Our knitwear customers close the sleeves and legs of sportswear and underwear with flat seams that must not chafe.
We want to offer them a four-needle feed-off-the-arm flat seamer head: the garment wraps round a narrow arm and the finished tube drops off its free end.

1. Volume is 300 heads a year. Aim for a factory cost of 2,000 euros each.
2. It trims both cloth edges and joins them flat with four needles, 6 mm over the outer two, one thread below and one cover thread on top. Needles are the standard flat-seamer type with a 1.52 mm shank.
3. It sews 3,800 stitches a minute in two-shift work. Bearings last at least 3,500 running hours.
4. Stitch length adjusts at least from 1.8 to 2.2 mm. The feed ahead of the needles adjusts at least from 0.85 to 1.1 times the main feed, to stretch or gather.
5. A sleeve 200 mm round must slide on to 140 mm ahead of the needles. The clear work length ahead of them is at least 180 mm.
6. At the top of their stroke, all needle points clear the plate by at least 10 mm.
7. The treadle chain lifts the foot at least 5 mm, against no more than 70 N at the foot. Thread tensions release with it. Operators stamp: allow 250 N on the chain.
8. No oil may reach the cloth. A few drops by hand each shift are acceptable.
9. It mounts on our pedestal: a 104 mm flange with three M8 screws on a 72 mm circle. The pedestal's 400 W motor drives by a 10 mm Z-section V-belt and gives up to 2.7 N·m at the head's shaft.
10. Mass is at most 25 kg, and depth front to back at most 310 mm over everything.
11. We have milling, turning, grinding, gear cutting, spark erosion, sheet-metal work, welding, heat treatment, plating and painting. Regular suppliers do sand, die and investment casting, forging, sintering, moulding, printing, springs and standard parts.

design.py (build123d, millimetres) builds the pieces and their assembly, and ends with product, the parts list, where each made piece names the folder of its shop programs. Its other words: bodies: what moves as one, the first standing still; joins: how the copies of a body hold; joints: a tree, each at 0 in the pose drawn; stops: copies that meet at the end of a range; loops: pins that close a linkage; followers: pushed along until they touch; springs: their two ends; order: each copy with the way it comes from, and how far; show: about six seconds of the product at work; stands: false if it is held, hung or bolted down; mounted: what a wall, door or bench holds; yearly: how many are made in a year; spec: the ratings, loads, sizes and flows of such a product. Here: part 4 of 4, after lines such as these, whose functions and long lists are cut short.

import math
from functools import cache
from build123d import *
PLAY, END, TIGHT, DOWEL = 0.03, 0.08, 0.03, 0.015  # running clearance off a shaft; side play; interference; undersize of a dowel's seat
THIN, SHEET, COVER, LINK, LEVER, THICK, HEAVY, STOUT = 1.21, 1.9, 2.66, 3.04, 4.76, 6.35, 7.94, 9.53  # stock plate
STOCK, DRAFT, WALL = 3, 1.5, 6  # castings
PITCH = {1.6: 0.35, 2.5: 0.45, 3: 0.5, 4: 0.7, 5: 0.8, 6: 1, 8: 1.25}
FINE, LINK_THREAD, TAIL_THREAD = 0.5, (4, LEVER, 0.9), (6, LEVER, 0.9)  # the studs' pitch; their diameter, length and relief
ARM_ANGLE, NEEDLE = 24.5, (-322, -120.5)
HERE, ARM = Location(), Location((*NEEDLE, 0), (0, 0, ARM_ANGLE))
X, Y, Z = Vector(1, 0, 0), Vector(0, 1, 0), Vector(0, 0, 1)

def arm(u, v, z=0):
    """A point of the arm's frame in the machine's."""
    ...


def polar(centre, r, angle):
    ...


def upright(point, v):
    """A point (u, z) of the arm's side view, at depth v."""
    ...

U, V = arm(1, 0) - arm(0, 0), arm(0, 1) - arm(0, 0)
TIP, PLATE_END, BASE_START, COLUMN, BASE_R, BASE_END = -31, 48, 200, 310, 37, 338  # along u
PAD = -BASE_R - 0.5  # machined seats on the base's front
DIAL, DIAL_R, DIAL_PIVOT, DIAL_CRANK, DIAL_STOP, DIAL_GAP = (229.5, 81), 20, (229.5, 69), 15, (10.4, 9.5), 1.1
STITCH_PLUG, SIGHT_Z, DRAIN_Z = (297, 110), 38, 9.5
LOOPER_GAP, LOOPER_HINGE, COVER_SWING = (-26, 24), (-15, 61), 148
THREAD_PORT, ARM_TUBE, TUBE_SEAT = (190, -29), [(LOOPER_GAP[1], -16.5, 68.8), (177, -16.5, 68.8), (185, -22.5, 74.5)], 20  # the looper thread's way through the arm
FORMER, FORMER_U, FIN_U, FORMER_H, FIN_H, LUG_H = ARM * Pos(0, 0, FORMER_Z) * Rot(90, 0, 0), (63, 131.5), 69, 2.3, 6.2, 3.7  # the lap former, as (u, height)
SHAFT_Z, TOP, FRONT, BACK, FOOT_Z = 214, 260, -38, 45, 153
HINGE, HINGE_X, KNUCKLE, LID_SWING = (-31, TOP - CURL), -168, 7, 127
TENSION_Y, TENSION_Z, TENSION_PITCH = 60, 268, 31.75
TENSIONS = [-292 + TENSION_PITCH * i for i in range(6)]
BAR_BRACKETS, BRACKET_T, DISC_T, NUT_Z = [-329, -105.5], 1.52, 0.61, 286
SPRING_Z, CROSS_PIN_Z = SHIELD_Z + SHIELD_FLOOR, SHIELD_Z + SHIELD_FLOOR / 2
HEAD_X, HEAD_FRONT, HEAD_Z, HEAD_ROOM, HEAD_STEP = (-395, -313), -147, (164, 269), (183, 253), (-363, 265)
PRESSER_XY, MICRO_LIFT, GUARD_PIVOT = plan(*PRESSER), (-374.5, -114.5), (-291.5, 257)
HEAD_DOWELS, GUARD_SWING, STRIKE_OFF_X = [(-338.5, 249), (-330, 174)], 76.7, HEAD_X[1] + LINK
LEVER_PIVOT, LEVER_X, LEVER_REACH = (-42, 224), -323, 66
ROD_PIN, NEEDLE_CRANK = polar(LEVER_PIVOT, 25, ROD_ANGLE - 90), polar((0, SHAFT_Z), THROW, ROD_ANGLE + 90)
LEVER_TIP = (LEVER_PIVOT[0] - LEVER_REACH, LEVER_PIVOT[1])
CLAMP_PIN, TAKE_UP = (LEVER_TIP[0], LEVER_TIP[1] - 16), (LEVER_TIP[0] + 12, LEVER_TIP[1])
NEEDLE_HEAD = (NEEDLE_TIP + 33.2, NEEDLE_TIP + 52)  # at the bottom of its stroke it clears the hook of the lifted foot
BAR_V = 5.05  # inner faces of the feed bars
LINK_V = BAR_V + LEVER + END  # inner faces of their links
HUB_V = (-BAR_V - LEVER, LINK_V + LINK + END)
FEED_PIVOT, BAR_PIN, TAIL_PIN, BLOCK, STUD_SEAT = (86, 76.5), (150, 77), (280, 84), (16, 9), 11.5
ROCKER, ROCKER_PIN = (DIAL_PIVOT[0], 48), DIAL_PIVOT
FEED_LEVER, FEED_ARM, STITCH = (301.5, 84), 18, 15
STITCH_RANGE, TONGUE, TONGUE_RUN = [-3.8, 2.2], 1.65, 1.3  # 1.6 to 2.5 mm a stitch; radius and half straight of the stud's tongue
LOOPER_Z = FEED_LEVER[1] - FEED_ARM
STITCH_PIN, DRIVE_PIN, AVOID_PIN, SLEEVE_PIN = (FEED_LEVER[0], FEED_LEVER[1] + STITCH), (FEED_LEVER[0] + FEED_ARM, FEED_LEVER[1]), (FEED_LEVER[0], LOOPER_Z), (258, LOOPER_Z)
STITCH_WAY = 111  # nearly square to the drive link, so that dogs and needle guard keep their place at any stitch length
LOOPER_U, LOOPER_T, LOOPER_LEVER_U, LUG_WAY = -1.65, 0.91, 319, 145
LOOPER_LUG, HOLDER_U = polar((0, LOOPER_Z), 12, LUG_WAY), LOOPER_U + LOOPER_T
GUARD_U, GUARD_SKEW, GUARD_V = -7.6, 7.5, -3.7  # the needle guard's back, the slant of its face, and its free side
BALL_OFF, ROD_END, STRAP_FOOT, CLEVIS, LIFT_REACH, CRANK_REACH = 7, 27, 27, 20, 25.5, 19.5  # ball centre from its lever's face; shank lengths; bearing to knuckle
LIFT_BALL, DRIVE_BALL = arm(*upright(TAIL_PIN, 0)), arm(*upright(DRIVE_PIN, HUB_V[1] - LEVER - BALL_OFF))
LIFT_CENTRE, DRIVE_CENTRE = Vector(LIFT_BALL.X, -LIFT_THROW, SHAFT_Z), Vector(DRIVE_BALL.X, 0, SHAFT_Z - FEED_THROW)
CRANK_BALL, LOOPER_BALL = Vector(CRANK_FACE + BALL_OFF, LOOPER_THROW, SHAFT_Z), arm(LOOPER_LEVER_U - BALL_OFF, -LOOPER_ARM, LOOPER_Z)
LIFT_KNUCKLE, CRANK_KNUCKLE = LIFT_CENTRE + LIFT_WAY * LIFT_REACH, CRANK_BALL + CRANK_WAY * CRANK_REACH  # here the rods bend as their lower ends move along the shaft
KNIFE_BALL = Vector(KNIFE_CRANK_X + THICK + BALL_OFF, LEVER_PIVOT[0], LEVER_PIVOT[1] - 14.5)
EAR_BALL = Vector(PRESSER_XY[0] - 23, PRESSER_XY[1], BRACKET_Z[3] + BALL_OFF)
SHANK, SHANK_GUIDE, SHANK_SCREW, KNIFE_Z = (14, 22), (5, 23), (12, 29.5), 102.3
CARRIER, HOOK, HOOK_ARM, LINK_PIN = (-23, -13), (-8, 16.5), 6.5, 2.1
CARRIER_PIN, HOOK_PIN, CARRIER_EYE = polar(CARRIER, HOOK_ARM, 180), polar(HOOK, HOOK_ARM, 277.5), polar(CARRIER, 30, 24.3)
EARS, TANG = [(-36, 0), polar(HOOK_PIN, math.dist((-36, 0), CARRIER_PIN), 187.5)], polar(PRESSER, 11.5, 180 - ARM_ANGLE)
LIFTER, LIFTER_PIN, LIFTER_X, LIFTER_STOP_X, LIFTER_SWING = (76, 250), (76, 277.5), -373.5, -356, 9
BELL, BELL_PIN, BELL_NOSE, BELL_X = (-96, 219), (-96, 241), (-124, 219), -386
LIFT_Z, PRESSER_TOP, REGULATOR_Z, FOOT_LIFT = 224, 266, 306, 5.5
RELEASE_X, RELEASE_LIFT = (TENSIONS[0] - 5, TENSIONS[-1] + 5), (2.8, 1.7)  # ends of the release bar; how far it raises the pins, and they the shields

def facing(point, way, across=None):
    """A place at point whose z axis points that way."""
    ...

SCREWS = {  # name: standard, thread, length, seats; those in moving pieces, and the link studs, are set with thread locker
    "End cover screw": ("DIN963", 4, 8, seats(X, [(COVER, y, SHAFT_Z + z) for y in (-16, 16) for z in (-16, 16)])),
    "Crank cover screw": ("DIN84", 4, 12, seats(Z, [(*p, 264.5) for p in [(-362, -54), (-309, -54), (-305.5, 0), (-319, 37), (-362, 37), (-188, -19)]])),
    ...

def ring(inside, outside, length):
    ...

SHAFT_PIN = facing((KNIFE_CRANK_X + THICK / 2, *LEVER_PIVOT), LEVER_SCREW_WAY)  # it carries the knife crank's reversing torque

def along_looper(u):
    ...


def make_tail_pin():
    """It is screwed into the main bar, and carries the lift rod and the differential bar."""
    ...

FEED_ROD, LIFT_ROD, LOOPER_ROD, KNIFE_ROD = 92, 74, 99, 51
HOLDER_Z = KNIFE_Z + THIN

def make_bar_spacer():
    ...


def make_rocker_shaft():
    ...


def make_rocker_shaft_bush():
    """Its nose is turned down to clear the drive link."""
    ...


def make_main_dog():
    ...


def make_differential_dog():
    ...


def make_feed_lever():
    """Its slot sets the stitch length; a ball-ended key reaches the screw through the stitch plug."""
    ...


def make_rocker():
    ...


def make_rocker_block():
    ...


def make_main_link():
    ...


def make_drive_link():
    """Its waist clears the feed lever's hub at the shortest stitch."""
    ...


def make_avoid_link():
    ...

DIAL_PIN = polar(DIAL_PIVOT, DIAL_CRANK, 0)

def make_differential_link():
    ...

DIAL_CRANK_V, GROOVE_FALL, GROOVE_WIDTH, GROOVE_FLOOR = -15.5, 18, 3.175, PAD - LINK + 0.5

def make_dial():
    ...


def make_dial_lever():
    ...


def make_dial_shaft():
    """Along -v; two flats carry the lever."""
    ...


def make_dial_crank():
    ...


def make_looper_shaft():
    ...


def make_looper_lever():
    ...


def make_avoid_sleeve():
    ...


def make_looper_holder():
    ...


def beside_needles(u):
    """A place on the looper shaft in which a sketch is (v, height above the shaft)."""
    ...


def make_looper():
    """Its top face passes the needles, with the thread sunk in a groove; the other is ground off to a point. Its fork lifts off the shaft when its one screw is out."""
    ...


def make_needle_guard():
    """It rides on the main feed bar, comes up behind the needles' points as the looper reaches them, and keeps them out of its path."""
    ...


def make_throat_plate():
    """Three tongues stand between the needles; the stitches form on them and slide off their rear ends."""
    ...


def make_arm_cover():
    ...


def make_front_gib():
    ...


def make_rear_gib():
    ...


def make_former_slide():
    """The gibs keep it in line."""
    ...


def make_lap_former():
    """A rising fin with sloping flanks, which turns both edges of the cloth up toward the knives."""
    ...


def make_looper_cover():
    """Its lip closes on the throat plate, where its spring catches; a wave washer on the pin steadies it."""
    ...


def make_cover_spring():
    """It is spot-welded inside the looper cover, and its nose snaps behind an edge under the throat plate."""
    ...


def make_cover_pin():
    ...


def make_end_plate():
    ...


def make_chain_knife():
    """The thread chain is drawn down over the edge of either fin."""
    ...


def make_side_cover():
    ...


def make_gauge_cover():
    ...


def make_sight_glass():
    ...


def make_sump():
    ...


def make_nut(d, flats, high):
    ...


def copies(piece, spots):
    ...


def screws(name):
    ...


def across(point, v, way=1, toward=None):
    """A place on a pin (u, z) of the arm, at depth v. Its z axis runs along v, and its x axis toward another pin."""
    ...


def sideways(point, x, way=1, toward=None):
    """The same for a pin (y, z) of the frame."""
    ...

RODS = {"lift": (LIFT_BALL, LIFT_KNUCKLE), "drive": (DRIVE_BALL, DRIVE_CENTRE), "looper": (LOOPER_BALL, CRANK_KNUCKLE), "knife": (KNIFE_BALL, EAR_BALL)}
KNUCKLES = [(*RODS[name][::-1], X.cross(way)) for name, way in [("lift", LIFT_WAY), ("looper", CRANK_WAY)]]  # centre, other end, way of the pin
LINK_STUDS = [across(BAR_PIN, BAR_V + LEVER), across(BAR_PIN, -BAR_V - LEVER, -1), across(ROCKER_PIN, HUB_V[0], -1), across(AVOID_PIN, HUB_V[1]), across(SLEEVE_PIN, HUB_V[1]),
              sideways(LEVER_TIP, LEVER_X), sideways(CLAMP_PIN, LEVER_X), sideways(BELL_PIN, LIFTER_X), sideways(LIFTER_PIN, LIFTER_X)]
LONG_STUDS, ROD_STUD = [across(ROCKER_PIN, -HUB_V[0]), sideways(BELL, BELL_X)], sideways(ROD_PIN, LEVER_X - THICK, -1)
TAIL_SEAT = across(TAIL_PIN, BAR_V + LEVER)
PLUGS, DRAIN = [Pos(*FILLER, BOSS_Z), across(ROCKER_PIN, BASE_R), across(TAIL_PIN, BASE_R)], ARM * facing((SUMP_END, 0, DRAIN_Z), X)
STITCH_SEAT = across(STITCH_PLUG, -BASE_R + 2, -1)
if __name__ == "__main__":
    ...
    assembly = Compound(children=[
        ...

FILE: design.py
        across(FEED_PIVOT, 0.05 - BAR_V) * make_bar_spacer(),  # Bar spacer
        TAIL_SEAT * make_tail_pin(),  # Tail pin
        *copies(ring(5.3, 10, 1), [across(TAIL_PIN, s * 4, s) for s in (1, -1)]),  # Tail washer
        *copies(make_rocker_shaft(), [across(p, 0) for p in (ROCKER, FEED_LEVER)]),  # Rocker shaft
        *copies(make_rocker_shaft_bush(), [across(p, HUB_V[1] + END) for p in (ROCKER, FEED_LEVER)]),  # Rocker shaft bush
        ARM * make_main_dog(),  # Main dog
        ARM * make_differential_dog(),  # Differential dog
        ARM * make_feed_lever(),  # Feed lever
        ARM * make_rocker(),  # Rocker

        across(ROCKER_PIN, HUB_V[0]) * make_rocker_block(),  # Rocker block
        across(BAR_PIN, LINK_V, 1, ROCKER_PIN) * make_main_link(),  # Main link
        across(STITCH_PIN, HUB_V[1] + END, 1, ROCKER_PIN) * make_drive_link(),  # Drive link
        across(AVOID_PIN, HUB_V[1] + END, 1, SLEEVE_PIN) * make_avoid_link(),  # Avoid link
        ARM * make_differential_link(),  # Differential link
        ARM * make_dial(),  # Dial
        ARM * make_dial_lever(),  # Dial lever
        across(DIAL_PIVOT, 0, -1) * make_dial_shaft(),  # Dial shaft
        ARM * make_dial_crank(),  # Dial crank
        across(DIAL_PIN, DIAL_CRANK_V - LEVER) * ring(0, 4, 10),  # Dial pin
        *copies(ring(8.4, 16, 0.5), [across(DIAL_PIVOT, PAD - LINK - v, -1) for v in (0.05, 0.55)]),  # Dial wave washer
        along_looper(TIP - LEVER) * make_looper_shaft(),  # Looper shaft
        *copies(ring(8, 12, 8), [along_looper(u) for u in (TIP - LEVER, BASE_END - 8)]),  # Looper bush
        ARM * make_looper_lever(),  # Looper lever
        ARM * make_avoid_sleeve(),  # Avoid sleeve
        ARM * make_looper_holder(),  # Looper holder
        beside_needles(LOOPER_U) * make_looper(),  # Looper
        beside_needles(GUARD_U) * make_needle_guard(),  # Needle guard
        ARM * make_throat_plate(),  # Throat plate
        ARM * make_arm_cover(),  # Arm cover
        ARM * make_front_gib(),  # Front gib
        ARM * make_rear_gib(),  # Rear gib
        ARM * make_former_slide(),  # Former slide
        FORMER * make_lap_former(),  # Lap former
        ARM * make_looper_cover(),  # Looper cover
        ARM * make_cover_spring(),  # Cover spring
        ARM * facing((TIP, *LOOPER_HINGE), X) * make_cover_pin(),  # Cover pin
        ARM * facing((LOOPER_GAP[0], *LOOPER_HINGE), X) * ring(2.7, 6, 0.5),  # Cover wave washer
        ARM * make_end_plate(),  # End plate
        ARM * make_chain_knife(),  # Chain knife
        ARM * make_side_cover(),  # Side cover
        ARM * make_gauge_cover(),  # Gauge cover
        ARM * facing((BASE_END + 6, 0, SIGHT_Z), X) * make_sight_glass(),  # Sight glass
        ARM * make_sump(),  # Sump
        *copies(make_nut(4, 7, 3.2), [seat * Pos(0, 0, TOP - 264.5 - 3.2) for seat in SCREWS["Lid screw"][3]]),  # Lid nut
        facing(upright(GUARD_PIVOT, -117 + SHEET), Y) * (make_nut(5, 8, 4.7) + ring(5, 7.5, 6.2)),  # Guard nut
        *screws("End cover screw"),  # End cover screw
        *screws("Crank cover screw"),  # Crank cover screw
        *screws("Front cover screw"),  # Front cover screw
        *screws("Leaf screw"),  # Leaf screw
        *screws("Lid screw"),  # Lid screw
        *screws("Lubricator screw"),  # Lubricator screw
        *screws("Lubricator lid screw"),  # Lubricator lid screw
        *screws("Support screw"),  # Support screw
        *screws("Oil hole screw"),  # Oil hole screw
        *screws("Tube clamp screw"),  # Tube clamp screw
        *screws("Eyelet block screw"),  # Eyelet block screw
        *screws("Eyelet screw"),  # Eyelet screw
        *screws("Eyelet bracket screw"),  # Eyelet bracket screw
        *screws("Spring holder screw"),  # Spring holder screw
        *screws("Tension bar screw"),  # Tension bar screw
        *screws("Bar bracket screw"),  # Bar bracket screw
        *screws("Housing screw"),  # Housing screw
        *screws("Head screw"),  # Head screw
        *screws("Joint screw"),  # Joint screw
        *screws("Face screw"),  # Face screw
        *screws("Head side screw"),  # Head side screw
        *screws("Guard bracket screw"),  # Guard bracket screw
        *screws("Guard screw"),  # Guard screw
        *screws("Strike-off screw"),  # Strike-off screw
        *screws("Foot guide screw"),  # Foot guide screw
        *screws("Chip guard screw"),  # Chip guard screw
        *screws("Foot screw"),  # Foot screw
        *screws("Hook screw"),  # Hook screw
        *screws("Carrier screw"),  # Carrier screw
        *screws("Fixed knife screw"),  # Fixed knife screw
        *screws("Upper knife screw"),  # Upper knife screw
        *screws("Needle screw"),  # Needle screw
        *screws("Gib screw"),  # Gib screw
        *screws("Throat plate screw"),  # Throat plate screw
        *screws("Former screw"),  # Former screw
        *screws("Tip screw"),  # Tip screw
        *screws("Side cover screw"),  # Side cover screw
        *screws("Dial screw"),  # Dial screw
        *screws("Dial stop screw"),  # Dial stop screw
        *screws("Dial lever screw"),  # Dial lever screw
        *screws("Gauge cover screw"),  # Gauge cover screw
        *screws("Sump screw"),  # Sump screw
        *screws("Main dog screw"),  # Main dog screw
        *screws("Differential dog screw"),  # Differential dog screw
        *screws("Looper screw"),  # Looper screw
        *screws("Looper holder screw"),  # Looper holder screw
        *screws("Looper lever screw"),  # Looper lever screw
        *screws("Sleeve collar screw"),  # Sleeve collar screw
        *screws("Stitch screw"),  # Stitch screw
        *screws("Drive ball screw"),  # Drive ball screw
        *screws("Looper ball screw"),  # Looper ball screw
        *screws("Crank screw"),  # Crank screw
        *screws("Knife crank pin"),  # Knife crank pin
        *screws("Ear screw"),  # Ear screw
        *screws("Pulley screw"),  # Pulley screw
        *screws("Thrust collar screw"),  # Thrust collar screw
        *screws("Needle eccentric screw"),  # Needle eccentric screw
        *screws("Coupling screw"),  # Coupling screw
        *screws("Cam screw"),  # Cam screw
        *screws("Lift eccentric screw"),  # Lift eccentric screw
        *screws("Feed eccentric screw"),  # Feed eccentric screw
        *screws("Needle lever screw"),  # Needle lever screw
        *screws("Needle clamp screw"),  # Needle clamp screw
        *screws("Presser collar screw"),  # Presser collar screw
        *screws("Knob screw"),  # Knob screw
        *screws("Cast-off screw"),  # Cast-off screw
        *screws("Release bar screw"),  # Release bar screw
        *screws("Shoe screw"),  # Shoe screw
        *screws("Needle guard screw"),  # Needle guard screw
        *screws("Lifter stop screw"),  # Lifter stop screw
        *screws("Lifter collar screw"),  # Lifter collar screw
    ])

IRON, ALLOY, STEEL, TURNING, TOOL = "cast iron", "aluminium A356", "steel C45", "free-cutting steel 11SMnPb30", "tool steel O1"
PAINT, BRIGHT, BLACK, NICKEL, CHROME = "#d9dad2 paint", "steel", "blackened steel", "nickel", "chrome"
MADE = {  # material and finish: pieces
    (IRON, PAINT): "Frame, Arm, Head",
    (ALLOY, PAINT): "Crank cover, Front cover, Middle cover, Gauge cover, Sump",
    ("aluminium 6061-T6", "aluminium"): "Lubricator, Eyelet bracket, Pulley",
    ("steel DC01", PAINT): "Face plate, Head side plate, End cover, Side cover",
    ("stainless steel 304", "stainless steel"): "Upper leaf, Lower leaf, Lid pin, Lubricator lid, Eyelet plate, Eyelet, Tube support, Thread tube, Arm tube, Guide wire, Tension bracket, Guard bracket, Needle bar cap, Chip guard, "
                                                "Dial, Dial lever, Arm cover, Front gib, Rear gib, Former slide, Lap former, Looper cover, Cover pin, End plate",
    ("stainless steel 304", CHROME): "Tension disc",
    ("stainless spring steel 301", "stainless steel"): "Shoe, Cover spring",
    ("steel DC01", BLACK): "Bearing retainer, Release bar",
    (TURNING, NICKEL): "Plug, Stitch plug, Lubricator spacer, Spring holder, Spring shield, Regulator, Micro-lift stud, Lock nut, Micro-lift knob, Thread bush",
    (TURNING, BLACK): "Thrust collar, Collar, Coupling, Ball spacer, Crank spacer, Feed rod, Lift rod, Looper rod, Knife rod, Bearing housing, Bar spacer, Dial shaft, Upper presser bush",
    (STEEL, BLACK): "Eyelet block, Tube clamp, Tension bar, Bar bracket, Strap, Lift strap, Crank eye, Needle rod, Needle lever, Needle link, Needle clamp, Presser collar, Lift block, Foot guide, Lifter lever, Lifter link, Lifter stop, Bell crank, "
                    "Knife crank, Knife bracket, Knife holder, Segment, Thread lever, Main bar, Differential bar, Feed lever, Rocker, Main link, Drive link, Avoid link, Differential link, Dial crank, Looper lever, Looper holder",
    ("alloy steel 42CrMo4", BRIGHT): "Needle eccentric, Lift eccentric, Link stud, Long stud, Stitch stud, Tail pin, Link pin, Thread shaft, Needle bar, Needle head, Presser bar, Feed stud, Rocker shaft",
    ("alloy steel 42CrMo4", CHROME): "Foot, Hook, Carrier, Throat plate, Take-up pin, Strike-off, Take-up cam, Cast-off",
    ("alloy steel 42CrMo4", NICKEL): "Tension post",
    ("bearing steel 100Cr6", BRIGHT): "Crankshaft, Main shaft, Feed eccentric, Rod stud",
    ("hardened shaft steel", BRIGHT): "Lever shaft, Lifter shaft, Looper shaft",
    (TOOL, BRIGHT): "Upper knife, Fixed knife, Chain knife, Looper, Needle guard, Main dog, Differential dog",
    ("phosphor bronze", "bronze"): "Thread link, Lower presser bush, Thrust ring, Slide block, Rocker block, Feed stud bush, Rocker shaft bush, Avoid sleeve",
    ("spring steel", BRIGHT): "Tension spring, Presser spring, Knife spring",
    ("acrylic", "clear"): "Oil window, Sight gauge, Sight glass",
    ("PA6-GF30", "black plastic"): "Tension nut",
    ("PA12", "dark grey plastic"): "Take-up guard",
    ("rubber NBR", "black rubber"): "Crank gasket, Front gasket",
    ("felt", "white felt"): "Lubricator felt",
}
STANDARDS = {"DIN84": "slotted cheese head screw DIN 84", "DIN85": "slotted pan head screw DIN 85", "DIN963": "slotted countersunk screw DIN 963"}


def thread(male, d, pitch, start, end):
    return {"male": male, "d": d, "pitch": pitch, "from": list(start), "to": list(end)}


def bought_screw(standard, d, length):
    if standard not in STANDARDS:
        return {"bought": f"{standard} M{d}x{length}"}
    return {"bought": f"{STANDARDS[standard]} M{d} x {length}", "material": "steel", "finish": NICKEL, "threads": [thread(True, d, PITCH[d], (0, 0, -d / 2 * (standard == "DIN963")), (0, 0, -length))]}


def bush(size):
    return {"bought": f"sintered bronze bush {size}", "material": "sintered bronze SINT-A50, oil-soaked", "finish": "bronze"}


def male(d, pitch, start, end):
    return thread(True, d, pitch, (0, 0, start), (0, 0, end))


def female(d, pitch, seat, depth, home=HERE):
    """A thread that runs in from a seat."""
    return thread(False, d, pitch, *[(home.inverse() * seat * Pos(0, 0, z)).position for z in (0, -depth)])


THREADS = {  # where two made pieces screw together
    "Plug": [male(12, 1, -1.6, -6)], "Stitch plug": [male(24, 1.5, -2.4, -8)], "Regulator": [male(12, 1, 304, 284)], "Micro-lift stud": [male(6, 1, 246, 271)],
    **{name: [male(d, FINE, -relief, -length)] for name, (d, length, relief) in [("Link stud", LINK_THREAD), ("Long stud", LINK_THREAD), ("Tail pin", TAIL_THREAD)]},
    **{name: [male(4, 0.7, -1.1, -5.5)] for name in ("Take-up pin", "Needle bar")},
    **{name: [male(5, 0.8, s * (length / 2 - 13.7), s * length / 2) for s in (-1, 1)] for name, length in [("Feed rod", FEED_ROD), ("Lift rod", LIFT_ROD), ("Looper rod", LOOPER_ROD), ("Knife rod", KNIFE_ROD)]},
    "Tension post": [male(5, 0.8, -1.3, -8.5), male(6, 1, 17.6, 36)], "Tension nut": [female(6, 1, Pos(0, 0, 16), 12)],
    "Tension bar": [female(5, 0.8, Pos(x, TENSION_Y, TENSION_Z), THICK) for x in TENSIONS],
    "Front cover": [female(12, 1, PLUGS[0], 9)], "Sump": [female(12, 1.5, DRAIN, 12, ARM)],
    "Arm": [*[female(12, 1, seat, WALL, ARM) for seat in PLUGS[1:]], female(24, 1.5, STITCH_SEAT, 7, ARM)],
    "Head": [female(6, 1, Pos(*MICRO_LIFT, HEAD_STEP[1]), 12), female(4, FINE, LONG_STUDS[1], 8)],
    "Lock nut": [female(6, 1, Pos(0, 0, 5), 5)], "Upper presser bush": [female(12, 1, Pos(0, 0, 296), 16)],
    "Strap": [female(5, 0.8, facing((0, 0, -STRAP_FOOT), -Z), 11)], "Main bar": [female(d, FINE, seat, LEVER, ARM) for d, seat in [(4, LINK_STUDS[0]), (6, TAIL_SEAT)]],
    "Needle head": [female(4, 0.7, Pos(0, 0, NEEDLE_HEAD[1]), 7)], "Rocker block": [female(4, FINE, Pos(0, 0, LEVER), LEVER)],
    **{name: [female(4, FINE, seat, LEVER, ARM)] for name, seat in [("Differential bar", LINK_STUDS[1]), ("Feed lever", LINK_STUDS[3]), ("Avoid sleeve", LINK_STUDS[4]), ("Rocker", LONG_STUDS[0])]},
    **{name: [female(4, FINE, seat, THICK)] for name, seat in [("Needle clamp", LINK_STUDS[6]), ("Bell crank", LINK_STUDS[7]), ("Lifter lever", LINK_STUDS[8])]},
    "Needle lever": [female(4, FINE, LINK_STUDS[5], THICK), female(4, 0.7, sideways(TAKE_UP, LEVER_X), THICK)],
}
ROD_END_NAME = "female rod end M5, right-hand, bore 5, 5.3 kN"
PIECES = {
    **{name: {"folder": name.lower().replace(" ", "_").replace("-", "_"), "material": material, "finish": finish, "threads": THREADS.get(name, []), "flexible": "301" in material} for (material, finish), names in MADE.items() for name in names.split(", ")},
    **{name: bought_screw(*screw[:3]) for name, screw in SCREWS.items()},
    **{name: {"bought": size} for name, size in {
        "Thread pin": "ISO2338 2.5x22", "Knife shank": "ISO2338 6x55", "Knife guide pin": "ISO2338 5x50", "Tang pin": "ISO2338 3x26", "Dial pin": "ISO2338 4x10",
        "Dowel": "ISO2338 5x16", "Cross pin": "ISO2338 2x16", "Release pin": "ISO2338 2x16", "Lifter pin": "ISO2338 3x16", "Lever shaft pin": "ISO2338 3x20", "Clevis pin": "ISO2338 5x10",
        "Stitch washer": "ISO7089 M3", "Lid nut": "ISO4032 M4", "Jam nut": "ISO4035 M5", "Guard nut": "ISO7040 M5", "Tail washer": "ISO7089 M5", "Post washer": "ISO7089 M5", "Dial wave washer": "DIN137 M8",
        "Cover wave washer": "DIN137 M2.5", "Bearing outer ring": "BEARING 6201", "Bearing inner ring": "BEARING 6201"}.items()},
    "Lever bush": bush("12 x 18 x 12"), "Lower bar bush": bush("6 x 10 x 16"), "Upper bar bush": bush("6 x 10 x 10"), "Looper bush": bush("8 x 12 x 8"),
    "Link bush": bush("6 x 8 x 3"), "Hub bush": bush("8 x 10 x 8"), "Knuckle bush": bush("5 x 7 x 5"), "Knife bush": bush("6 x 8 x 8"),
    **{name: {"bought": size, "material": "bearing steel", "finish": BRIGHT, "grams": grams} for name, size, grams in [
        ("Shaft bearing", "sealed drawn cup needle bearing HK1216-2RS, 12 x 18 x 16", 13), ("Strap bearing", "sealed drawn cup needle bearing HK2516-2RS, 25 x 32 x 16", 27),
        ("Rod bush", "drawn cup needle bearing HK0810, 8 x 12 x 10, greased", 3),
        *[(f"Lift bearing {side} ring", "sealed ball bearing 61804-2RZ, 20 x 32 x 7", 9) for side in ("inner", "outer")],
        *[(f"Rod bearing {side} ring", "sealed ball bearing 61906-2RZ C3, 30 x 47 x 9", 24.5) for side in ("inner", "outer")],
        *[(f"End bearing {side} ring", "sealed ball bearing 6001-2RZ C3, 12 x 28 x 8", 11) for side in ("inner", "outer")],
        *[(f"Crank bearing {side} ring", "sealed ball bearing 635-2RZ, 5 x 19 x 6", 4.5) for side in ("inner", "outer")]]},
    "Rod end": {"bought": ROD_END_NAME, "material": "zinc steel", "finish": "zinc steel", "grams": 12.2, "threads": [thread(False, 5, 0.8, (0, 0, -ROD_END), (0, 0, 11 - ROD_END))]},
    "Rod end ball": {"bought": ROD_END_NAME, "material": "bearing steel", "finish": "chrome", "grams": 3.8},
    "Clevis": {"bought": "clevis DIN 71752 G5 x 10, M5", "material": "zinc steel", "finish": "zinc steel", "grams": 9, "threads": [thread(False, 5, 0.8, (0, 0, -CLEVIS), (0, 0, -10))]},
    "Drain plug": {"bought": "socket pipe plug DIN 906 M12 x 1.5", "material": "steel", "finish": NICKEL, "threads": [male(12, 1.5, 0, -10)]},
    "Ceramic eye": {"bought": "flanged thread eyelet 2 x 4", "material": "alumina ceramic", "finish": "white plastic", "grams": 0.1},
    "Guard wave washer": {"bought": "light wave spring washer 5.3 x 10 x 0.15, 1.2 high, 25 N at 0.5", "material": "spring steel", "finish": BLACK, "grams": 0.1},
    "Needle": {"bought": "flat seamer needle, size 75, shank 1.52", "material": "hardened steel", "finish": "chrome", "grams": 0.3},
}


def named(*items):
    """Copies by name: "Pin" is Pin-1, or every copy of a screw; ("Pin", 2, 3) are Pin-2 and Pin-3."""
    names = []
    for item in items:
        name, *numbers = (item, *range(1, len(SCREWS[item][3]) + 1 if item in SCREWS else 2)) if isinstance(item, str) else item
        names += [f"{name}-{n}" for n in numbers]
    return names


def joint(name, kind, on, at, axis, **more):
    """Each joint bears the name of the body that it moves."""
    return {"name": name, "type": kind, "on": on, "moves": name, "at": list(at), "axis": list(axis), **more}


def loop(first, second, at, axis, **more):
    return {"between": [first, second], "at": list(at), "axis": list(axis), **more}

def pin(point, v=0):
    return arm(*upright(point, v))


def put(way, travel, *items):
    return {"put": named(*items), "from": list(way), "travel": travel}


def led(path, *items):
    """Pieces that come in along several moves, listed from their place outward."""
    return {"put": named(*items), "path": [list(move) for move in path]}


def built(name, path, *steps):
    """A group that is built aside and then led in."""
    return [{"group": name, "steps": list(steps)}, {"put": [f"@{name}"], "path": [list(move) for move in path]}]


def driven(*names, travel=30):
    """Screws, each put in along its own axis."""
    return [put(Plane(SCREWS[name][3][0]).z_dir, travel, name) for name in names]

def rod_steps(name, rod, ball, nut, *other):
    """A tie rod with its jam nuts and ends."""
    way = (RODS[name][1] - RODS[name][0]).normalized()
    return [put(Z, 10, rod), put(-way, 20, ("Jam nut", ball)), put(-way, 15, ("Rod end", ball), ("Rod end ball", ball)), put(way, 20, ("Jam nut", nut)), put(way, 15, *other)]


def knuckle_steps(n, strap, bearing):
    """An eye with its bush and bearing, pinned into its clevis."""
    centre, other, way = KNUCKLES[n - 1]
    return [*built(strap.lower(), [(centre - other).normalized() * 20], put(Z, 10, strap), put(way, 15, ("Knuckle bush", n)), put(X, 15, f"{bearing} inner ring", f"{bearing} outer ring")), put(way, 15, ("Clevis pin", n))]


SIX = range(1, 7)
ARM_STEPS = [
    put(Z, 10, "Arm"), put(U, 20, ("Looper bush", 2)), led([U * (TUBE_SEAT + 2), V * 12, -U * 250], "Arm tube"),
    *built("main bar", [-U * 330], put(Z, 10, "Main bar"), put(V, 20, "Slide block", "Main link"), put(V, 20, ("Link bush", 1, 2)), put(V, 20, "Link stud")),
    *built("differential bar", [-U * 330], put(Z, 10, "Differential bar"), put(-V, 20, ("Slide block", 2), "Differential link"), put(-V, 20, ("Link bush", 3, 4)), put(-V, 20, ("Link stud", 2))),
    put(Z, 30, "Bar spacer"), put(V, 30, "Feed stud bush"), put(-V, 60, "Feed stud"),
    *built("lift rod", [Z * 170], *rod_steps("lift", "Lift rod", 1, 6, "Clevis"), *knuckle_steps(1, "Lift strap", "Lift bearing"), put(V, 10, "Tail washer"), put(-V, 10, ("Tail washer", 2))), put(V, 60, "Tail pin"),
    *built("feed lever", [-Z * 72, V * 3, -Z * 150],
           *built("drive rod", [Z * 10], *rod_steps("drive", "Feed rod", 2, 7, "Strap"), put(X, 20, "Strap bearing")), put(V, 20, "Ball spacer"), put(V, 20, "Feed lever"), put(-V, 15, ("Hub bush", 3)), put(V, 15, ("Hub bush", 4)), *driven("Drive ball screw"),
           put(V, 20, "Drive link", "Avoid link"), put(V, 20, ("Link bush", 5, 6, 7, 8)), put(-Z, 20, "Avoid sleeve"), put(V, 20, "Stitch stud", ("Link stud", 4, 5)), put(-V, 20, "Stitch washer"), *driven("Stitch screw")),
    *built("rocker", [-Z * 70], put(Z, 10, "Rocker"), put(-V, 15, "Hub bush"), put(V, 15, ("Hub bush", 2)), put(Z, 20, "Rocker block")),
    put(V, 40, ("Rocker shaft bush", 1, 2)), put(-V, 80, ("Rocker shaft", 1, 2)), put(V, 45, "Long stud"), put(-V, 45, ("Link stud", 3)),
    put(-X, 30, "Lift eccentric"), put(X, 40, "Feed eccentric"),
    *built("looper rod", [-V * 2, (CRANK_BALL - LOOPER_BALL) * 1.2], *rod_steps("looper", "Looper rod", 3, 8, ("Clevis", 2)), *knuckle_steps(2, "Crank eye", "Crank bearing"), put(U, 10, ("Ball spacer", 2)), put(-X, 10, "Crank spacer")),
    led([-Z * 18, -U * 12, -Z * 45], "Looper lever"), led([-U * 28, -Z * 4, -V * 35], "Looper ball screw"),
    put(-Z, 60, ("Collar", 1, 2)),
    led([-V * 2, Z * 40], "Looper holder"),
    put(-U, 390, "Looper shaft"), *driven("Looper lever screw", "Sleeve collar screw", "Looper holder screw", travel=50),
    led([(arm(0, *LOOPER_LUG) - arm(0, 0, LOOPER_Z)), Z * 40], "Looper"), *driven("Looper screw", travel=50), led([-U * 4, Z * 25], "Needle guard"), *driven("Needle guard screw", travel=45),
    put(Z, 25, "Main dog", "Differential dog"), *driven("Main dog screw", "Differential dog screw", travel=45),
    *built("looper cover", [-V * 30], put(Z, 10, "Looper cover"), put(V, 20, "Cover spring")), put(-V, 30, "Cover wave washer"), put(-U, 70, "Cover pin"),
    *built("end plate", [-U * 15], put(Z, 10, "End plate"), put(U, 15, "Looper bush")), put(-U, 15, "Chain knife"), *driven("Tip screw"),
    *[put(Z, 20, name) for name in ("Throat plate", "Arm cover", "Former slide", "Front gib", "Rear gib", "Lap former")], *driven("Throat plate screw", "Gib screw", "Former screw"),
    *built("dial", [-V * 5.7, Z * 12, -U * 6.25, -V * 30], put(Z, 10, "Dial shaft"), put(V, 15, "Dial crank"), put(V, 15, "Dial pin"), put(-V, 20, "Dial")),
    *driven("Dial screw", "Dial stop screw"), *[put(-V, 20, ("Dial wave washer", n)) for n in (1, 2)], put(-V, 20, "Dial lever"), *driven("Dial lever screw"),
    put(-V, 20, "Side cover", "Stitch plug"), *driven("Side cover screw"), put(V, 20, ("Plug", 2, 3)),
    put(U, 20, "Gauge cover"), put(U, 20, "Sight glass"), *driven("Gauge cover screw"),
]
FOOT_STEPS = [
    put(Z, 10, "Foot"), put(Z, 20, "Fixed knife"), *driven("Fixed knife screw"), put(V, 45, "Hook"), put(-V, 30, "Carrier"), put(U, 30, ("Shoe", 1, 2)), *driven("Shoe screw"),
    put(Z, 15, ("Thread lever", 1, 2), "Segment"), put(Z, 40, ("Thread shaft", 1, 2)),
    put(Z, 15, ("Thread link", 1, 2)), put(Z, 15, ("Link pin", 1, 2, 3, 4)), *driven("Hook screw", "Carrier screw"),
    *built("knife", [V * 40], put(Z, 10, "Knife holder"), put(Z, 20, "Knife shank", "Knife guide pin"), put(-Z, 10, "Upper knife"), *driven("Upper knife screw"), put(Z, 60, "Knife spring")),
]
HEAD_STEPS = [
    put(Z, 10, "Head"), put(-Z, 25, "Lower bar bush"), put(Z, 25, "Upper bar bush"),
    *built("presser collar", [-Z * 28, -Y * 75], put(Z, 10, "Micro-lift stud"), put(Z, 70, "Lift block"), put(Z, 70, "Presser collar")),
    led([-Z * 4, X * 30, -Z * 20, -Y * 70], "Bell crank"), led([X * 12, -Z * 10, -Y * 65], ("Long stud", 2)), put(Y, 60, "Lifter link"), led([X * 12, -Y * 65], ("Link stud", 8)),
    put(Z, 25, "Lock nut"), put(Z, 20, "Micro-lift knob"), *driven("Knob screw"), put(Z, 25, "Upper presser bush"),
    *built("knife bracket", [-Y * 45, -Z * 14, -Y * 80],
           *built("knife rod", [Z * 10], *rod_steps("knife", "Knife rod", 4, 5, ("Rod end", 5), ("Rod end ball", 5))), put(-X, 10, ("Ball spacer", 3)), put(-X, 10, "Knife crank"), put(-Z, 10, ("Ball spacer", 4)),
           put(-Z, 10, "Knife bracket"), put(-Z, 30, "Tang pin", "Knife bush"), put(Z, 15, ("Knife bush", 2)), *driven("Knife crank pin", "Ear screw")),
    put(-X, 70, "Thrust ring"), put(-Z, 70, "Lower presser bush"),
    *built("foot", [-Z * 45], *FOOT_STEPS), put(Z, 200, "Presser bar"), *driven("Foot screw", "Presser collar screw"), put(Z, 45, "Presser spring"), put(Z, 30, "Regulator"),
    put(-V, 40, "Foot guide"), led([-Z * 14, -V * 30], "Foot guide screw"),
]
ORDER = [
    put(Z, 10, "Frame"), put(X, 210, ("Shaft bearing", 2)), put(X, 125, ("Shaft bearing", 3)), put(X, 75, "End bearing inner ring", "End bearing outer ring"), put(-X, 85, "Shaft bearing", ("Lever bush", 2)), put(-X, 20, "Lever bush"),
    put(-Z, 15, ("Dowel", 1, 2)), put(-Y, 15, ("Dowel", 3, 4)),
    *built("needle lever", [-Z * 6, -Y * 105], put(Z, 10, "Needle rod"), put(-X, 15, "Rod bush"), put(-X, 15, "Rod bearing inner ring", "Rod bearing outer ring"), put(-X, 25, "Needle eccentric"),
           put(X, 20, "Needle lever"), put(-X, 25, "Rod stud"), put(X, 20, "Needle link"), put(X, 20, ("Link bush", 9, 10)), put(-X, 20, "Needle clamp"), put(X, 20, ("Link stud", 6, 7))),
    *built("head", [-Y * 250], *HEAD_STEPS), *driven("Head screw", travel=110), put(-X, 130, "Lever shaft"), *driven("Needle lever screw", travel=60), put(Plane(SHAFT_PIN).z_dir, 60, "Lever shaft pin"),
    *built("arm", [-Z * 10, Y - X * 1.5, -Z * 105], *ARM_STEPS), led([-Z * 65, -U * 8, -Z * 60], "Joint screw"),
    led([Y * 8, Z * 70], ("Take-up cam", 1, 2)), put(Z, 70, "Coupling"), put(-X, 350, "Main shaft"), *driven("Crank screw"), led([-Y * 11, Z * 45], "Cast-off"), *driven("Cast-off screw"),
    *built("crankshaft", [-X * 135], put(Z, 10, "Crankshaft"), put(-X, 70, "Bearing inner ring", "Bearing outer ring"), put(X, 135, "Bearing housing"), put(X, 125, "Thrust collar"), *driven("Thrust collar screw")),
    put(-X, 60, "Bearing retainer"), *driven("Housing screw", travel=60), put(-X, 60, "Pulley"), *driven("Pulley screw", "Needle eccentric screw", "Coupling screw", "Cam screw", "Lift eccentric screw", "Feed eccentric screw", travel=60),
    *built("needles", [Z * 15, U * 30, -V * 80], put(Z, 10, "Needle head"), put(-Z, 15, ("Needle", 1, 2, 3, 4)), *driven("Needle screw")),
    put(Z, 170, "Needle bar"), *driven("Needle clamp screw"), put(X, 40, "Take-up pin"), put(U, 40, "Chip guard"), led([-Z * 22, V * 12, U * 70], "Chip guard screw"),
    put(-Y, 20, "Face plate"), put(X, 30, "Head side plate"), put(X, 20, "Strike-off"), *driven("Face screw", "Head side screw", "Strike-off screw"),
    *built("guard bracket", [Z * 70], put(Z, 10, "Guard bracket"), put(Z, 10, "Needle bar cap")), *driven("Guard bracket screw"),
    *built("eyelets", [-Y * 130], put(Z, 10, "Eyelet plate"), put(Y, 20, "Eyelet bracket"), put(-Y, 10, ("Ceramic eye", 7, 8, 9, 10)), put(Y, 10, ("Ceramic eye", 11, 12, 13, 14)),
           put(-Y, 20, "Eyelet block", "Spring holder"), *driven("Eyelet bracket screw", "Spring holder screw"),
           *[put(Z, 50, ("Eyelet", n)) for n in range(1, 5)], *driven("Eyelet screw")), *driven("Eyelet block screw"),
    put(-Y, 110, "Take-up guard"), put(-Y, 30, "Guard wave washer"), *driven("Guard screw"), led([Y * 9, Z * 30], "Guard nut"),
    put(Y, 20, ("Bar bracket", 1, 2)), *driven("Bar bracket screw", travel=50), put(Y, 40, "Lifter stop", ("Collar", 3, 4)), put(-X, 300, "Lifter shaft"), put(-X, 25, "Lifter lever"),
    led([X * 10, Z * 20], ("Link stud", 9)), put(-Z, 25, "Lifter pin"), put(Y, 25, ("Lifter pin", 2)), *driven("Lifter stop screw", "Lifter collar screw", travel=40), put(Z, 20, "Release bar"), *driven("Release bar screw"),
    put(Z, 20, "Crank gasket", "Front gasket"), put(Z, 20, "Crank cover", "Front cover"), *driven("Crank cover screw", "Front cover screw"), put(Z, 20, ("Oil window", 1, 2), "Sight gauge", "Plug"),
    *built("hinge", [Z * 20], put(Z, 10, "Lower leaf"), put(Z, 10, "Upper leaf"), put(X, 50, "Lid pin"), put(-Z, 10, ("Lid nut", 1, 2, 3, 4))), *driven("Leaf screw"), put(Z, 20, "Middle cover"), *driven("Lid screw"),
    put(Z, 20, ("Lubricator spacer", 1, 2)), put(Z, 20, "Lubricator"), put(-Y, 10, ("Ceramic eye", 1, 2, 3)), put(Y, 10, ("Ceramic eye", 4, 5, 6)),
    put(Z, 20, "Lubricator felt"), *driven("Lubricator screw"), put(Z, 20, "Lubricator lid"), *driven("Lubricator lid screw"),
    *built("tensions", [Z * 30], put(Z, 10, "Tension bar"), put(Z, 20, "Thread pin", ("Tension bracket", 1, 2, 3)), put(Z, 10, ("Post washer", *SIX)),
           *built("posts", [Z * 9, -Y * 40], put(Z, 10, ("Tension post", *SIX)), put(Z, 45, ("Tension disc", *SIX)), put(Z, 45, ("Tension disc", *range(7, 13))),
                  put(Z, 45, ("Spring shield", *SIX)), put(Y, 25, ("Cross pin", *SIX)), *[put(Z, 45, (name, *SIX)) for name in ("Tension spring", "Tension nut")]),
           put(-Z, 20, ("Release pin", *SIX))), *driven("Tension bar screw"),
    put(-Y, 20, "Tube support", "Guide wire", "Thread bush"), *built("thread tube", [-Y * 40], put(Z, 10, "Thread tube"), put(Z, 40, "Tube clamp")), *driven("Support screw", "Tube clamp screw", "Oil hole screw"),
    put(X, 20, "End cover"), *driven("End cover screw"), put(-Z, 20, "Sump"), *driven("Sump screw"), put(U, 20, "Drain plug"),
]
STITCH_AXIS = pin(polar(STITCH_PIN, 1, STITCH_WAY)) - pin(STITCH_PIN)
PEAK_TORQUE = 2.7  # N m at the pulley while the needles pierce, from a 400 W servo motor; motor, belt and belt guard belong to the pedestal
product = {
    "name": "Four-needle feed-off-the-arm flat seamer",
    "yearly": 300,
    "pieces": PIECES,
    "stands": False,
    "mounted": ["Frame-1"],
    "spec": {
        "size": [430, None, None],
        "grams": 22000,
        "work": [{"drive": "shaft", "by": "motor", "out": "needle bar", "travel": 30, "newtons": 40, "rated": 1000 * PEAK_TORQUE}, {"drive": "lifter", "by": "foot", "out": "lift block", "travel": 5, "newtons": 40}],
        "loads": [{"joint": "shaft", "newton_metres": PEAK_TORQUE}, {"joint": "lifter", "newtons": 250}],
    },
    "bodies": {
        "frame": named("Frame"),
        "shaft": named("Crankshaft", "Main shaft", "Pulley", "Bearing inner ring", "End bearing inner ring", "Thrust collar", "Coupling", "Needle eccentric", "Lift eccentric", "Feed eccentric", ("Take-up cam", 1, 2), "Rod bearing inner ring", "Lift bearing inner ring", "Crank bearing inner ring", "Crank spacer",
                       "Crank screw", "Pulley screw", "Thrust collar screw", "Needle eccentric screw", "Coupling screw", "Cam screw", "Lift eccentric screw", "Feed eccentric screw"),
        "needle rod": named("Needle rod", "Rod bearing outer ring", "Rod bush"),
        "needle lever": named("Needle lever", "Lever shaft", "Knife crank", "Take-up pin", "Rod stud", ("Link stud", 6), ("Rod end ball", 4), ("Ball spacer", 3), "Knife crank pin", "Needle lever screw", "Lever shaft pin"),
        "needle link": named("Needle link", ("Link bush", 9, 10)),
        "needle bar": named("Needle bar", "Needle clamp", "Needle head", ("Needle", 1, 2, 3, 4), ("Link stud", 7), "Needle screw", "Needle clamp screw"),
        "knife rod": named("Knife rod", ("Rod end", 4, 5), ("Jam nut", 4, 5)),
        "knife bracket": named("Knife bracket", ("Knife bush", 1, 2), "Tang pin", ("Rod end ball", 5), ("Ball spacer", 4), "Ear screw"),
        "knife": named("Knife holder", "Knife shank", "Knife guide pin", "Upper knife", "Upper knife screw"),
        "lift block": named("Lift block"),
        "foot": named("Foot", "Presser bar", "Presser collar", "Fixed knife", ("Shoe", 1, 2), "Shoe screw", "Foot screw", "Fixed knife screw", "Presser collar screw"),
        "segment": named("Segment", ("Link pin", 1, 2)),
        "carrier link": named("Thread link"),
        "hook link": named(("Thread link", 2)),
        "carrier": named("Carrier", "Thread lever", "Thread shaft", ("Link pin", 3), "Carrier screw"),
        "hook": named("Hook", ("Thread lever", 2), ("Thread shaft", 2), ("Link pin", 4), "Hook screw"),
        "lift strap": named("Lift strap", "Lift bearing outer ring", "Knuckle bush"),
        "lift rod": named("Lift rod", "Clevis", "Clevis pin", "Rod end", ("Jam nut", 1, 6)),
        "main block": named("Slide block"),
        "main bar": named("Main bar", "Main dog", "Needle guard", "Needle guard screw", "Tail pin", ("Tail washer", 1, 2), "Rod end ball", "Link stud", "Main dog screw"),
        "differential block": named(("Slide block", 2)),
        "differential bar": named("Differential bar", "Differential dog", ("Link stud", 2), "Differential dog screw"),
        "drive rod": named("Strap", "Strap bearing", "Feed rod", ("Rod end", 2), ("Jam nut", 2, 7)),
        "feed lever": named("Feed lever", ("Hub bush", 3, 4), ("Link stud", 4), ("Rod end ball", 2), "Ball spacer", "Drive ball screw"),
        "stitch": named("Stitch stud", "Stitch washer", "Stitch screw"),
        "drive link": named("Drive link", ("Link bush", 5, 6)),
        "rocker": named("Rocker", ("Hub bush", 1, 2), "Long stud"),
        "main link": named("Main link", ("Link bush", 1, 2)),
        "rocker block": named("Rocker block", ("Link stud", 3)),
        "differential link": named("Differential link", ("Link bush", 3, 4)),
        "dial": named("Dial lever", "Dial shaft", "Dial crank", "Dial pin", "Dial lever screw"),
        "avoid link": named("Avoid link", ("Link bush", 7, 8)),
        "avoid sleeve": named("Avoid sleeve", ("Link stud", 5)),
        "looper": named("Looper", "Looper shaft", "Looper holder", "Looper lever", ("Collar", 1, 2), ("Rod end ball", 3), ("Ball spacer", 2), "Looper ball screw", "Looper screw", "Looper holder screw", "Looper lever screw", "Sleeve collar screw"),
        "crank eye": named("Crank eye", "Crank bearing outer ring", ("Knuckle bush", 2)),
        "looper rod": named("Looper rod", ("Clevis", 2), ("Clevis pin", 2), ("Rod end", 3), ("Jam nut", 3, 8)),
        "lifter": named("Lifter lever", "Lifter shaft", "Lifter stop", ("Collar", 3, 4), ("Link stud", 9), ("Lifter pin", 1, 2), "Release bar", "Release bar screw", "Lifter stop screw", "Lifter collar screw"),
        "lifter link": named("Lifter link"),
        "bell crank": named("Bell crank", ("Link stud", 8)),
        "lid": named("Middle cover", "Upper leaf", "Lid screw", ("Lid nut", 1, 2, 3, 4)),
        "looper cover": named("Looper cover", "Cover spring"),
        "guard": named("Take-up guard"),
        "regulator": named("Regulator"),
        "micro-lift": named("Micro-lift stud", "Micro-lift knob", "Lock nut", "Knob screw"),  # the lock nut is slackened first and turns by itself
        **{f"tension {n}": named(("Tension nut", n)) for n in SIX},
        **{f"release {n}": named(("Release pin", n)) for n in SIX},
        **{f"shield {n}": named(("Spring shield", n), ("Cross pin", n)) for n in SIX},
    },
    "joins": [[*named(piece), *named(host), how] for how, pairs in {
        "press": [*[(("Shaft bearing", n), "Frame") for n in (1, 2, 3)], ("Looper bush", "End plate"), (("Looper bush", 2), "Arm"),
                  ("Upper presser bush", "Head"), ("Lower presser bush", "Head"), ("Bearing outer ring", "Bearing housing"), ("Bearing inner ring", "Crankshaft"),
                  ("End bearing outer ring", "Frame"), ("Lever shaft pin", "Lever shaft"), ("Lever shaft pin", "Knife crank"),
                  *[pair for n in (1, 2) for pair in [(("Lever bush", n), "Frame"), (("Knife bush", n), "Knife bracket"), (("Hub bush", n), "Rocker"), (("Hub bush", n + 2), "Feed lever"), (("Lifter pin", n), "Lifter shaft")]],
                  *[(("Link bush", 2 * i + n), f"{name} link") for i, name in enumerate(("Main", "Differential", "Drive", "Avoid", "Needle")) for n in (1, 2)],
                  *[(("Dowel", n), "Frame") for n in range(1, 5)], *[(("Cross pin", n), ("Spring shield", n)) for n in SIX], ("Lifter pin", "Lifter lever"), (("Lifter pin", 2), "Lifter stop"),
                  ("Strap bearing", "Strap"), ("Lift bearing outer ring", "Lift strap"), ("Lift bearing inner ring", "Lift eccentric"), ("Crank bearing outer ring", "Crank eye"),
                  ("Knuckle bush", "Lift strap"), (("Knuckle bush", 2), "Crank eye"), ("Rod stud", "Needle lever"),
                  ("Rod bearing outer ring", "Needle rod"), ("Rod bearing inner ring", "Needle eccentric"), ("Rod bush", "Needle rod"),
                  ("Lower bar bush", "Head"), ("Upper bar bush", "Head"), ("Thread bush", "Frame"), ("Thread pin", "Tension bar"), ("Feed stud", "Arm"), ("Feed stud bush", "Arm"),
                  *[((name, n), "Arm") for name in ("Rocker shaft", "Rocker shaft bush") for n in (1, 2)], ("Dial shaft", "Dial crank"), ("Dial pin", "Dial crank"),
                  ("Knife shank", "Knife holder"), ("Knife guide pin", "Knife holder"), ("Tang pin", "Knife bracket"),
                  *[pair for n in (1, 2) for pair in [(("Thread shaft", n), ("Thread lever", n)), (("Link pin", n), "Segment"), (("Link pin", n + 2), ("Thread lever", n))]]],
        "glue": [("Guide wire", "Frame"), ("Cover pin", "Arm"), ("Oil window", "Crank cover"), (("Oil window", 2), "Front cover"), ("Sight gauge", "Crank cover"), ("Sight glass", "Gauge cover"),  # epoxy
                 ("Arm tube", "Arm"), *[(("Ceramic eye", n), host) for n, host in enumerate(["Lubricator"] * 6 + ["Eyelet plate"] * 4 + ["Eyelet bracket"] * 4, 1)],
                 *[(("Clevis pin", n), ("Clevis", n)) for n in (1, 2)], ("End bearing inner ring", "Main shaft")],  # these in retaining compound
        "clamp": [("Tube clamp", "Thread tube")],
        "weld": [("Needle bar cap", "Guard bracket"), ("Cover spring", "Looper cover")],
        "rests": [("Lubricator felt", "Lubricator")],
    }.items() for piece, host in pairs],
    "joints": [
        joint("shaft", "hinge", "frame", (-300, 0, SHAFT_Z), X, after={"dial": 0, "stitch": 0}),
        joint("needle rod", "hinge", "shaft", (-332, *NEEDLE_CRANK), X),
        joint("needle lever", "hinge", "frame", (-340, *LEVER_PIVOT), X),
        joint("needle link", "hinge", "needle lever", (LEVER_X + 1.5, *LEVER_TIP), X),
        joint("needle bar", "slide", "frame", (*NEEDLE, 210), Z),
        joint("knife rod", "ball", "needle lever", KNIFE_BALL, (EAR_BALL - KNIFE_BALL).normalized()),
        joint("knife bracket", "hinge", "frame", (*PRESSER_XY, 170), Z),
        joint("knife", "slide", "knife bracket", arm(*SHANK, 140), Z, range=[0, FOOT_LIFT]),
        joint("lift block", "slide", "frame", (*MICRO_LIFT, LIFT_Z + 1.5), Z, range=[0, FOOT_LIFT]),
        joint("foot", "slide", "lift block", (*PRESSER_XY, LIFT_Z + 1.5), Z, range=[0, FOOT_LIFT]),  # its bar slides in the head's bushes, and the block carries it only while raised
        joint("segment", "hinge", "foot", (*PRESSER_XY, 133), Z),
        joint("hook link", "hinge", "segment", arm(*EARS[1], 136), Z),
        joint("carrier link", "hinge", "segment", arm(*EARS[0], 136), Z),
        joint("hook", "hinge", "foot", arm(*HOOK, 120), Z),
        joint("carrier", "hinge", "foot", arm(*CARRIER, 120), Z),
        joint("lift strap", "hinge", "shaft", LIFT_CENTRE, X),
        joint("lift rod", "hinge", "lift strap", LIFT_KNUCKLE, KNUCKLES[0][2]),
        joint("main block", "hinge", "frame", pin(FEED_PIVOT, 7), V),
        joint("main bar", "slide", "main block", pin(FEED_PIVOT, 7), U),
        joint("differential block", "hinge", "frame", pin(FEED_PIVOT, -7), V),
        joint("differential bar", "slide", "differential block", pin(FEED_PIVOT, -7), U),
        joint("drive rod", "turn-slide", "shaft", DRIVE_CENTRE, X),
        joint("feed lever", "hinge", "frame", pin(FEED_LEVER), V),
        joint("stitch", "slide", "feed lever", pin(STITCH_PIN, 10.5), STITCH_AXIS, range=STITCH_RANGE, after={"shaft": 0, "dial": 0}, holds_by=named("Stitch screw", "Feed lever")),
        joint("drive link", "hinge", "stitch", pin(STITCH_PIN, 14.5), V),
        joint("rocker", "hinge", "frame", pin(ROCKER), V),
        joint("main link", "hinge", "rocker", pin(ROCKER_PIN, 11.5), V),
        joint("rocker block", "slide", "rocker", pin(ROCKER_PIN, -7), Z),
        joint("differential link", "hinge", "rocker block", pin(ROCKER_PIN, -11.5), V),
        joint("dial", "hinge", "frame", pin(DIAL_PIVOT, PAD), V, range=[-23.5, 23.5], after={"shaft": 0, "stitch": 0}, holds_by=named(("Dial wave washer", 2), "Dial lever")),
        joint("avoid link", "hinge", "feed lever", pin(AVOID_PIN, 14.5), V),
        joint("avoid sleeve", "hinge", "avoid link", pin(SLEEVE_PIN, 14.5), V),
        joint("looper", "turn-slide", "frame", arm(150, 0, LOOPER_Z), U),
        joint("crank eye", "hinge", "shaft", CRANK_BALL, X),
        joint("looper rod", "hinge", "crank eye", CRANK_KNUCKLE, KNUCKLES[1][2]),
        joint("lifter", "hinge", "frame", (-329, *LIFTER), -X, range=[0, LIFTER_SWING], holds_by="hand"),  # the treadle's chain pulls it, and the presser spring returns it
        joint("lifter link", "hinge", "lifter", (LIFTER_X + 1.5, *LIFTER_PIN), X),
        joint("bell crank", "hinge", "frame", (BELL_X + 3, *BELL), X),
        joint("lid", "hinge", "frame", (-147, *HINGE), X, range=[0, LID_SWING], holds_by="hand"),
        joint("looper cover", "hinge", "frame", arm(0, *LOOPER_HINGE), U, range=[0, COVER_SWING], holds_by=named("Cover wave washer", "Looper cover")),

        joint("guard", "hinge", "frame", upright(GUARD_PIVOT, -118.5), -Y, range=[0, GUARD_SWING], holds_by=named("Guard wave washer", "Take-up guard")),

        *[joint(f"{name} {n}", "slide", "frame", (x, TENSION_Y, z), Z, range=[0, lift]) for name, z, lift in zip(("release", "shield"), (TENSION_Z - 2, CROSS_PIN_Z), RELEASE_LIFT) for n, x in zip(SIX, TENSIONS)],
        joint("micro-lift", "screw", "frame", (*MICRO_LIFT, 259), Z, pitch=1, range=[0, 6 * 360], holds_by=named("Lock nut", "Head")),  # to the treadle's lift; a turn further the segment meets its bush
        joint("regulator", "screw", "frame", (*PRESSER_XY, 290), Z, pitch=1, range=[-4 * 360, 13 * 360], comes_out=True, holds_by=named("Presser spring", "Regulator")),  # downward it ends where the bush's thread does
        *[joint(f"tension {n}", "screw", "frame", (x, TENSION_Y, NUT_Z + 8), Z, pitch=1, range=[-3.5 * 360, 17 * 360], comes_out=True, holds_by=named(("Tension spring", n), ("Tension nut", n))) for n, x in zip(SIX, TENSIONS)],
    ],
    "loops": [
        loop("needle rod", "needle lever", (-332, *ROD_PIN), X),
        loop("needle link", "needle bar", (LEVER_X + 1.5, *CLAMP_PIN), X),
        loop("knife rod", "knife bracket", EAR_BALL, Z, type="ball"),
        loop("segment", "knife bracket", arm(*TANG, 133), -X, type="slot", along=list(Z)),
        loop("hook link", "hook", arm(*HOOK_PIN, 136), Z),
        loop("carrier link", "carrier", arm(*CARRIER_PIN, 136), Z),
        loop("lift rod", "main bar", LIFT_BALL, V, type="ball"),
        loop("differential bar", "main bar", pin(TAIL_PIN, -7), V, type="slot", along=list(U)),
        loop("drive rod", "feed lever", DRIVE_BALL, V, type="ball"),
        loop("drive link", "rocker", pin(ROCKER_PIN, 14.5), V),
        loop("main link", "main bar", pin(BAR_PIN, 11.5), V),
        loop("differential link", "differential bar", pin(BAR_PIN, -11.5), V),
        loop("differential link", "dial", pin(DIAL_PIN, -11.5), V, type="slot", along=list(U)),
        loop("avoid sleeve", "looper", pin(SLEEVE_PIN), U),
        loop("looper rod", "looper", LOOPER_BALL, U, type="ball"),
        loop("lifter link", "bell crank", (LIFTER_X + 1.5, *BELL_PIN), X),
    ],
    "followers": [
        {"joint": "lift block", "between": named("Lift block", "Bell crank", "Micro-lift stud"), "toward": -1},
        {"joint": "foot", "between": named("Foot", "Main dog", "Differential dog", "Throat plate"), "toward": -1},
        {"joint": "knife", "between": named("Upper knife", "Fixed knife"), "toward": -1},
        *[{"joint": f"release {n}", "between": named(("Release pin", n), "Release bar"), "toward": -1} for n in SIX],
        *[{"joint": f"shield {n}", "between": named(("Cross pin", n), ("Release pin", n)), "toward": -1} for n in SIX],
    ],
    "stops": [
        *[{"joint": "guard", "at": at, "between": named("Take-up guard", other)} for at, other in [(0, "Head side plate"), (GUARD_SWING, "Guard bracket")]],
        *[{"joint": f"shield {n}", "at": 0, "between": named(("Spring shield", n), ("Tension disc", n + 6))} for n in SIX],
        {"joint": "lid", "at": LID_SWING, "between": named("Middle cover", "Frame")},
        {"joint": "looper cover", "at": COVER_SWING, "between": named("Looper cover", "Arm")},
        *[{"joint": "lifter", "at": at, "between": named("Lifter stop", "Frame")} for at in (0, LIFTER_SWING)],
        *[{"joint": "stitch", "at": at, "between": named("Stitch stud", "Feed lever")} for at in STITCH_RANGE],
        *[{"joint": "dial", "at": at, "between": named("Dial lever", ("Dial stop screw", n))} for at, n in [(-23.5, 1), (23.5, 2)]],
    ],
    "springs": [
        {"copy": "Presser spring-1", "from": ["foot", [*PRESSER_XY, PRESSER_TOP]], "to": ["regulator", [*PRESSER_XY, REGULATOR_Z]]},
        *[{"copy": f"Tension spring-{n}", "from": [f"shield {n}", [x, TENSION_Y, SPRING_Z]], "to": [f"tension {n}", [x, TENSION_Y, NUT_Z + 10]]} for n, x in zip(SIX, TENSIONS)],
        {"copy": "Knife spring-1", "from": ["knife", list(arm(*SHANK, HOLDER_Z + HEAVY))], "to": ["knife bracket", list(arm(*SHANK, 130))]},
    ],
    "order": ORDER,
    "show": [{"move": {"lifter": LIFTER_SWING}, "seconds": 0.6}, {"move": {"lifter": 0}, "seconds": 0.6}, {"move": {"dial": 20, "stitch": 0, "shaft": 0}, "seconds": 0.6},
             {"move": {"shaft": 1440, "dial": 20, "stitch": 0}, "seconds": 4.2, "steady": True}],
}
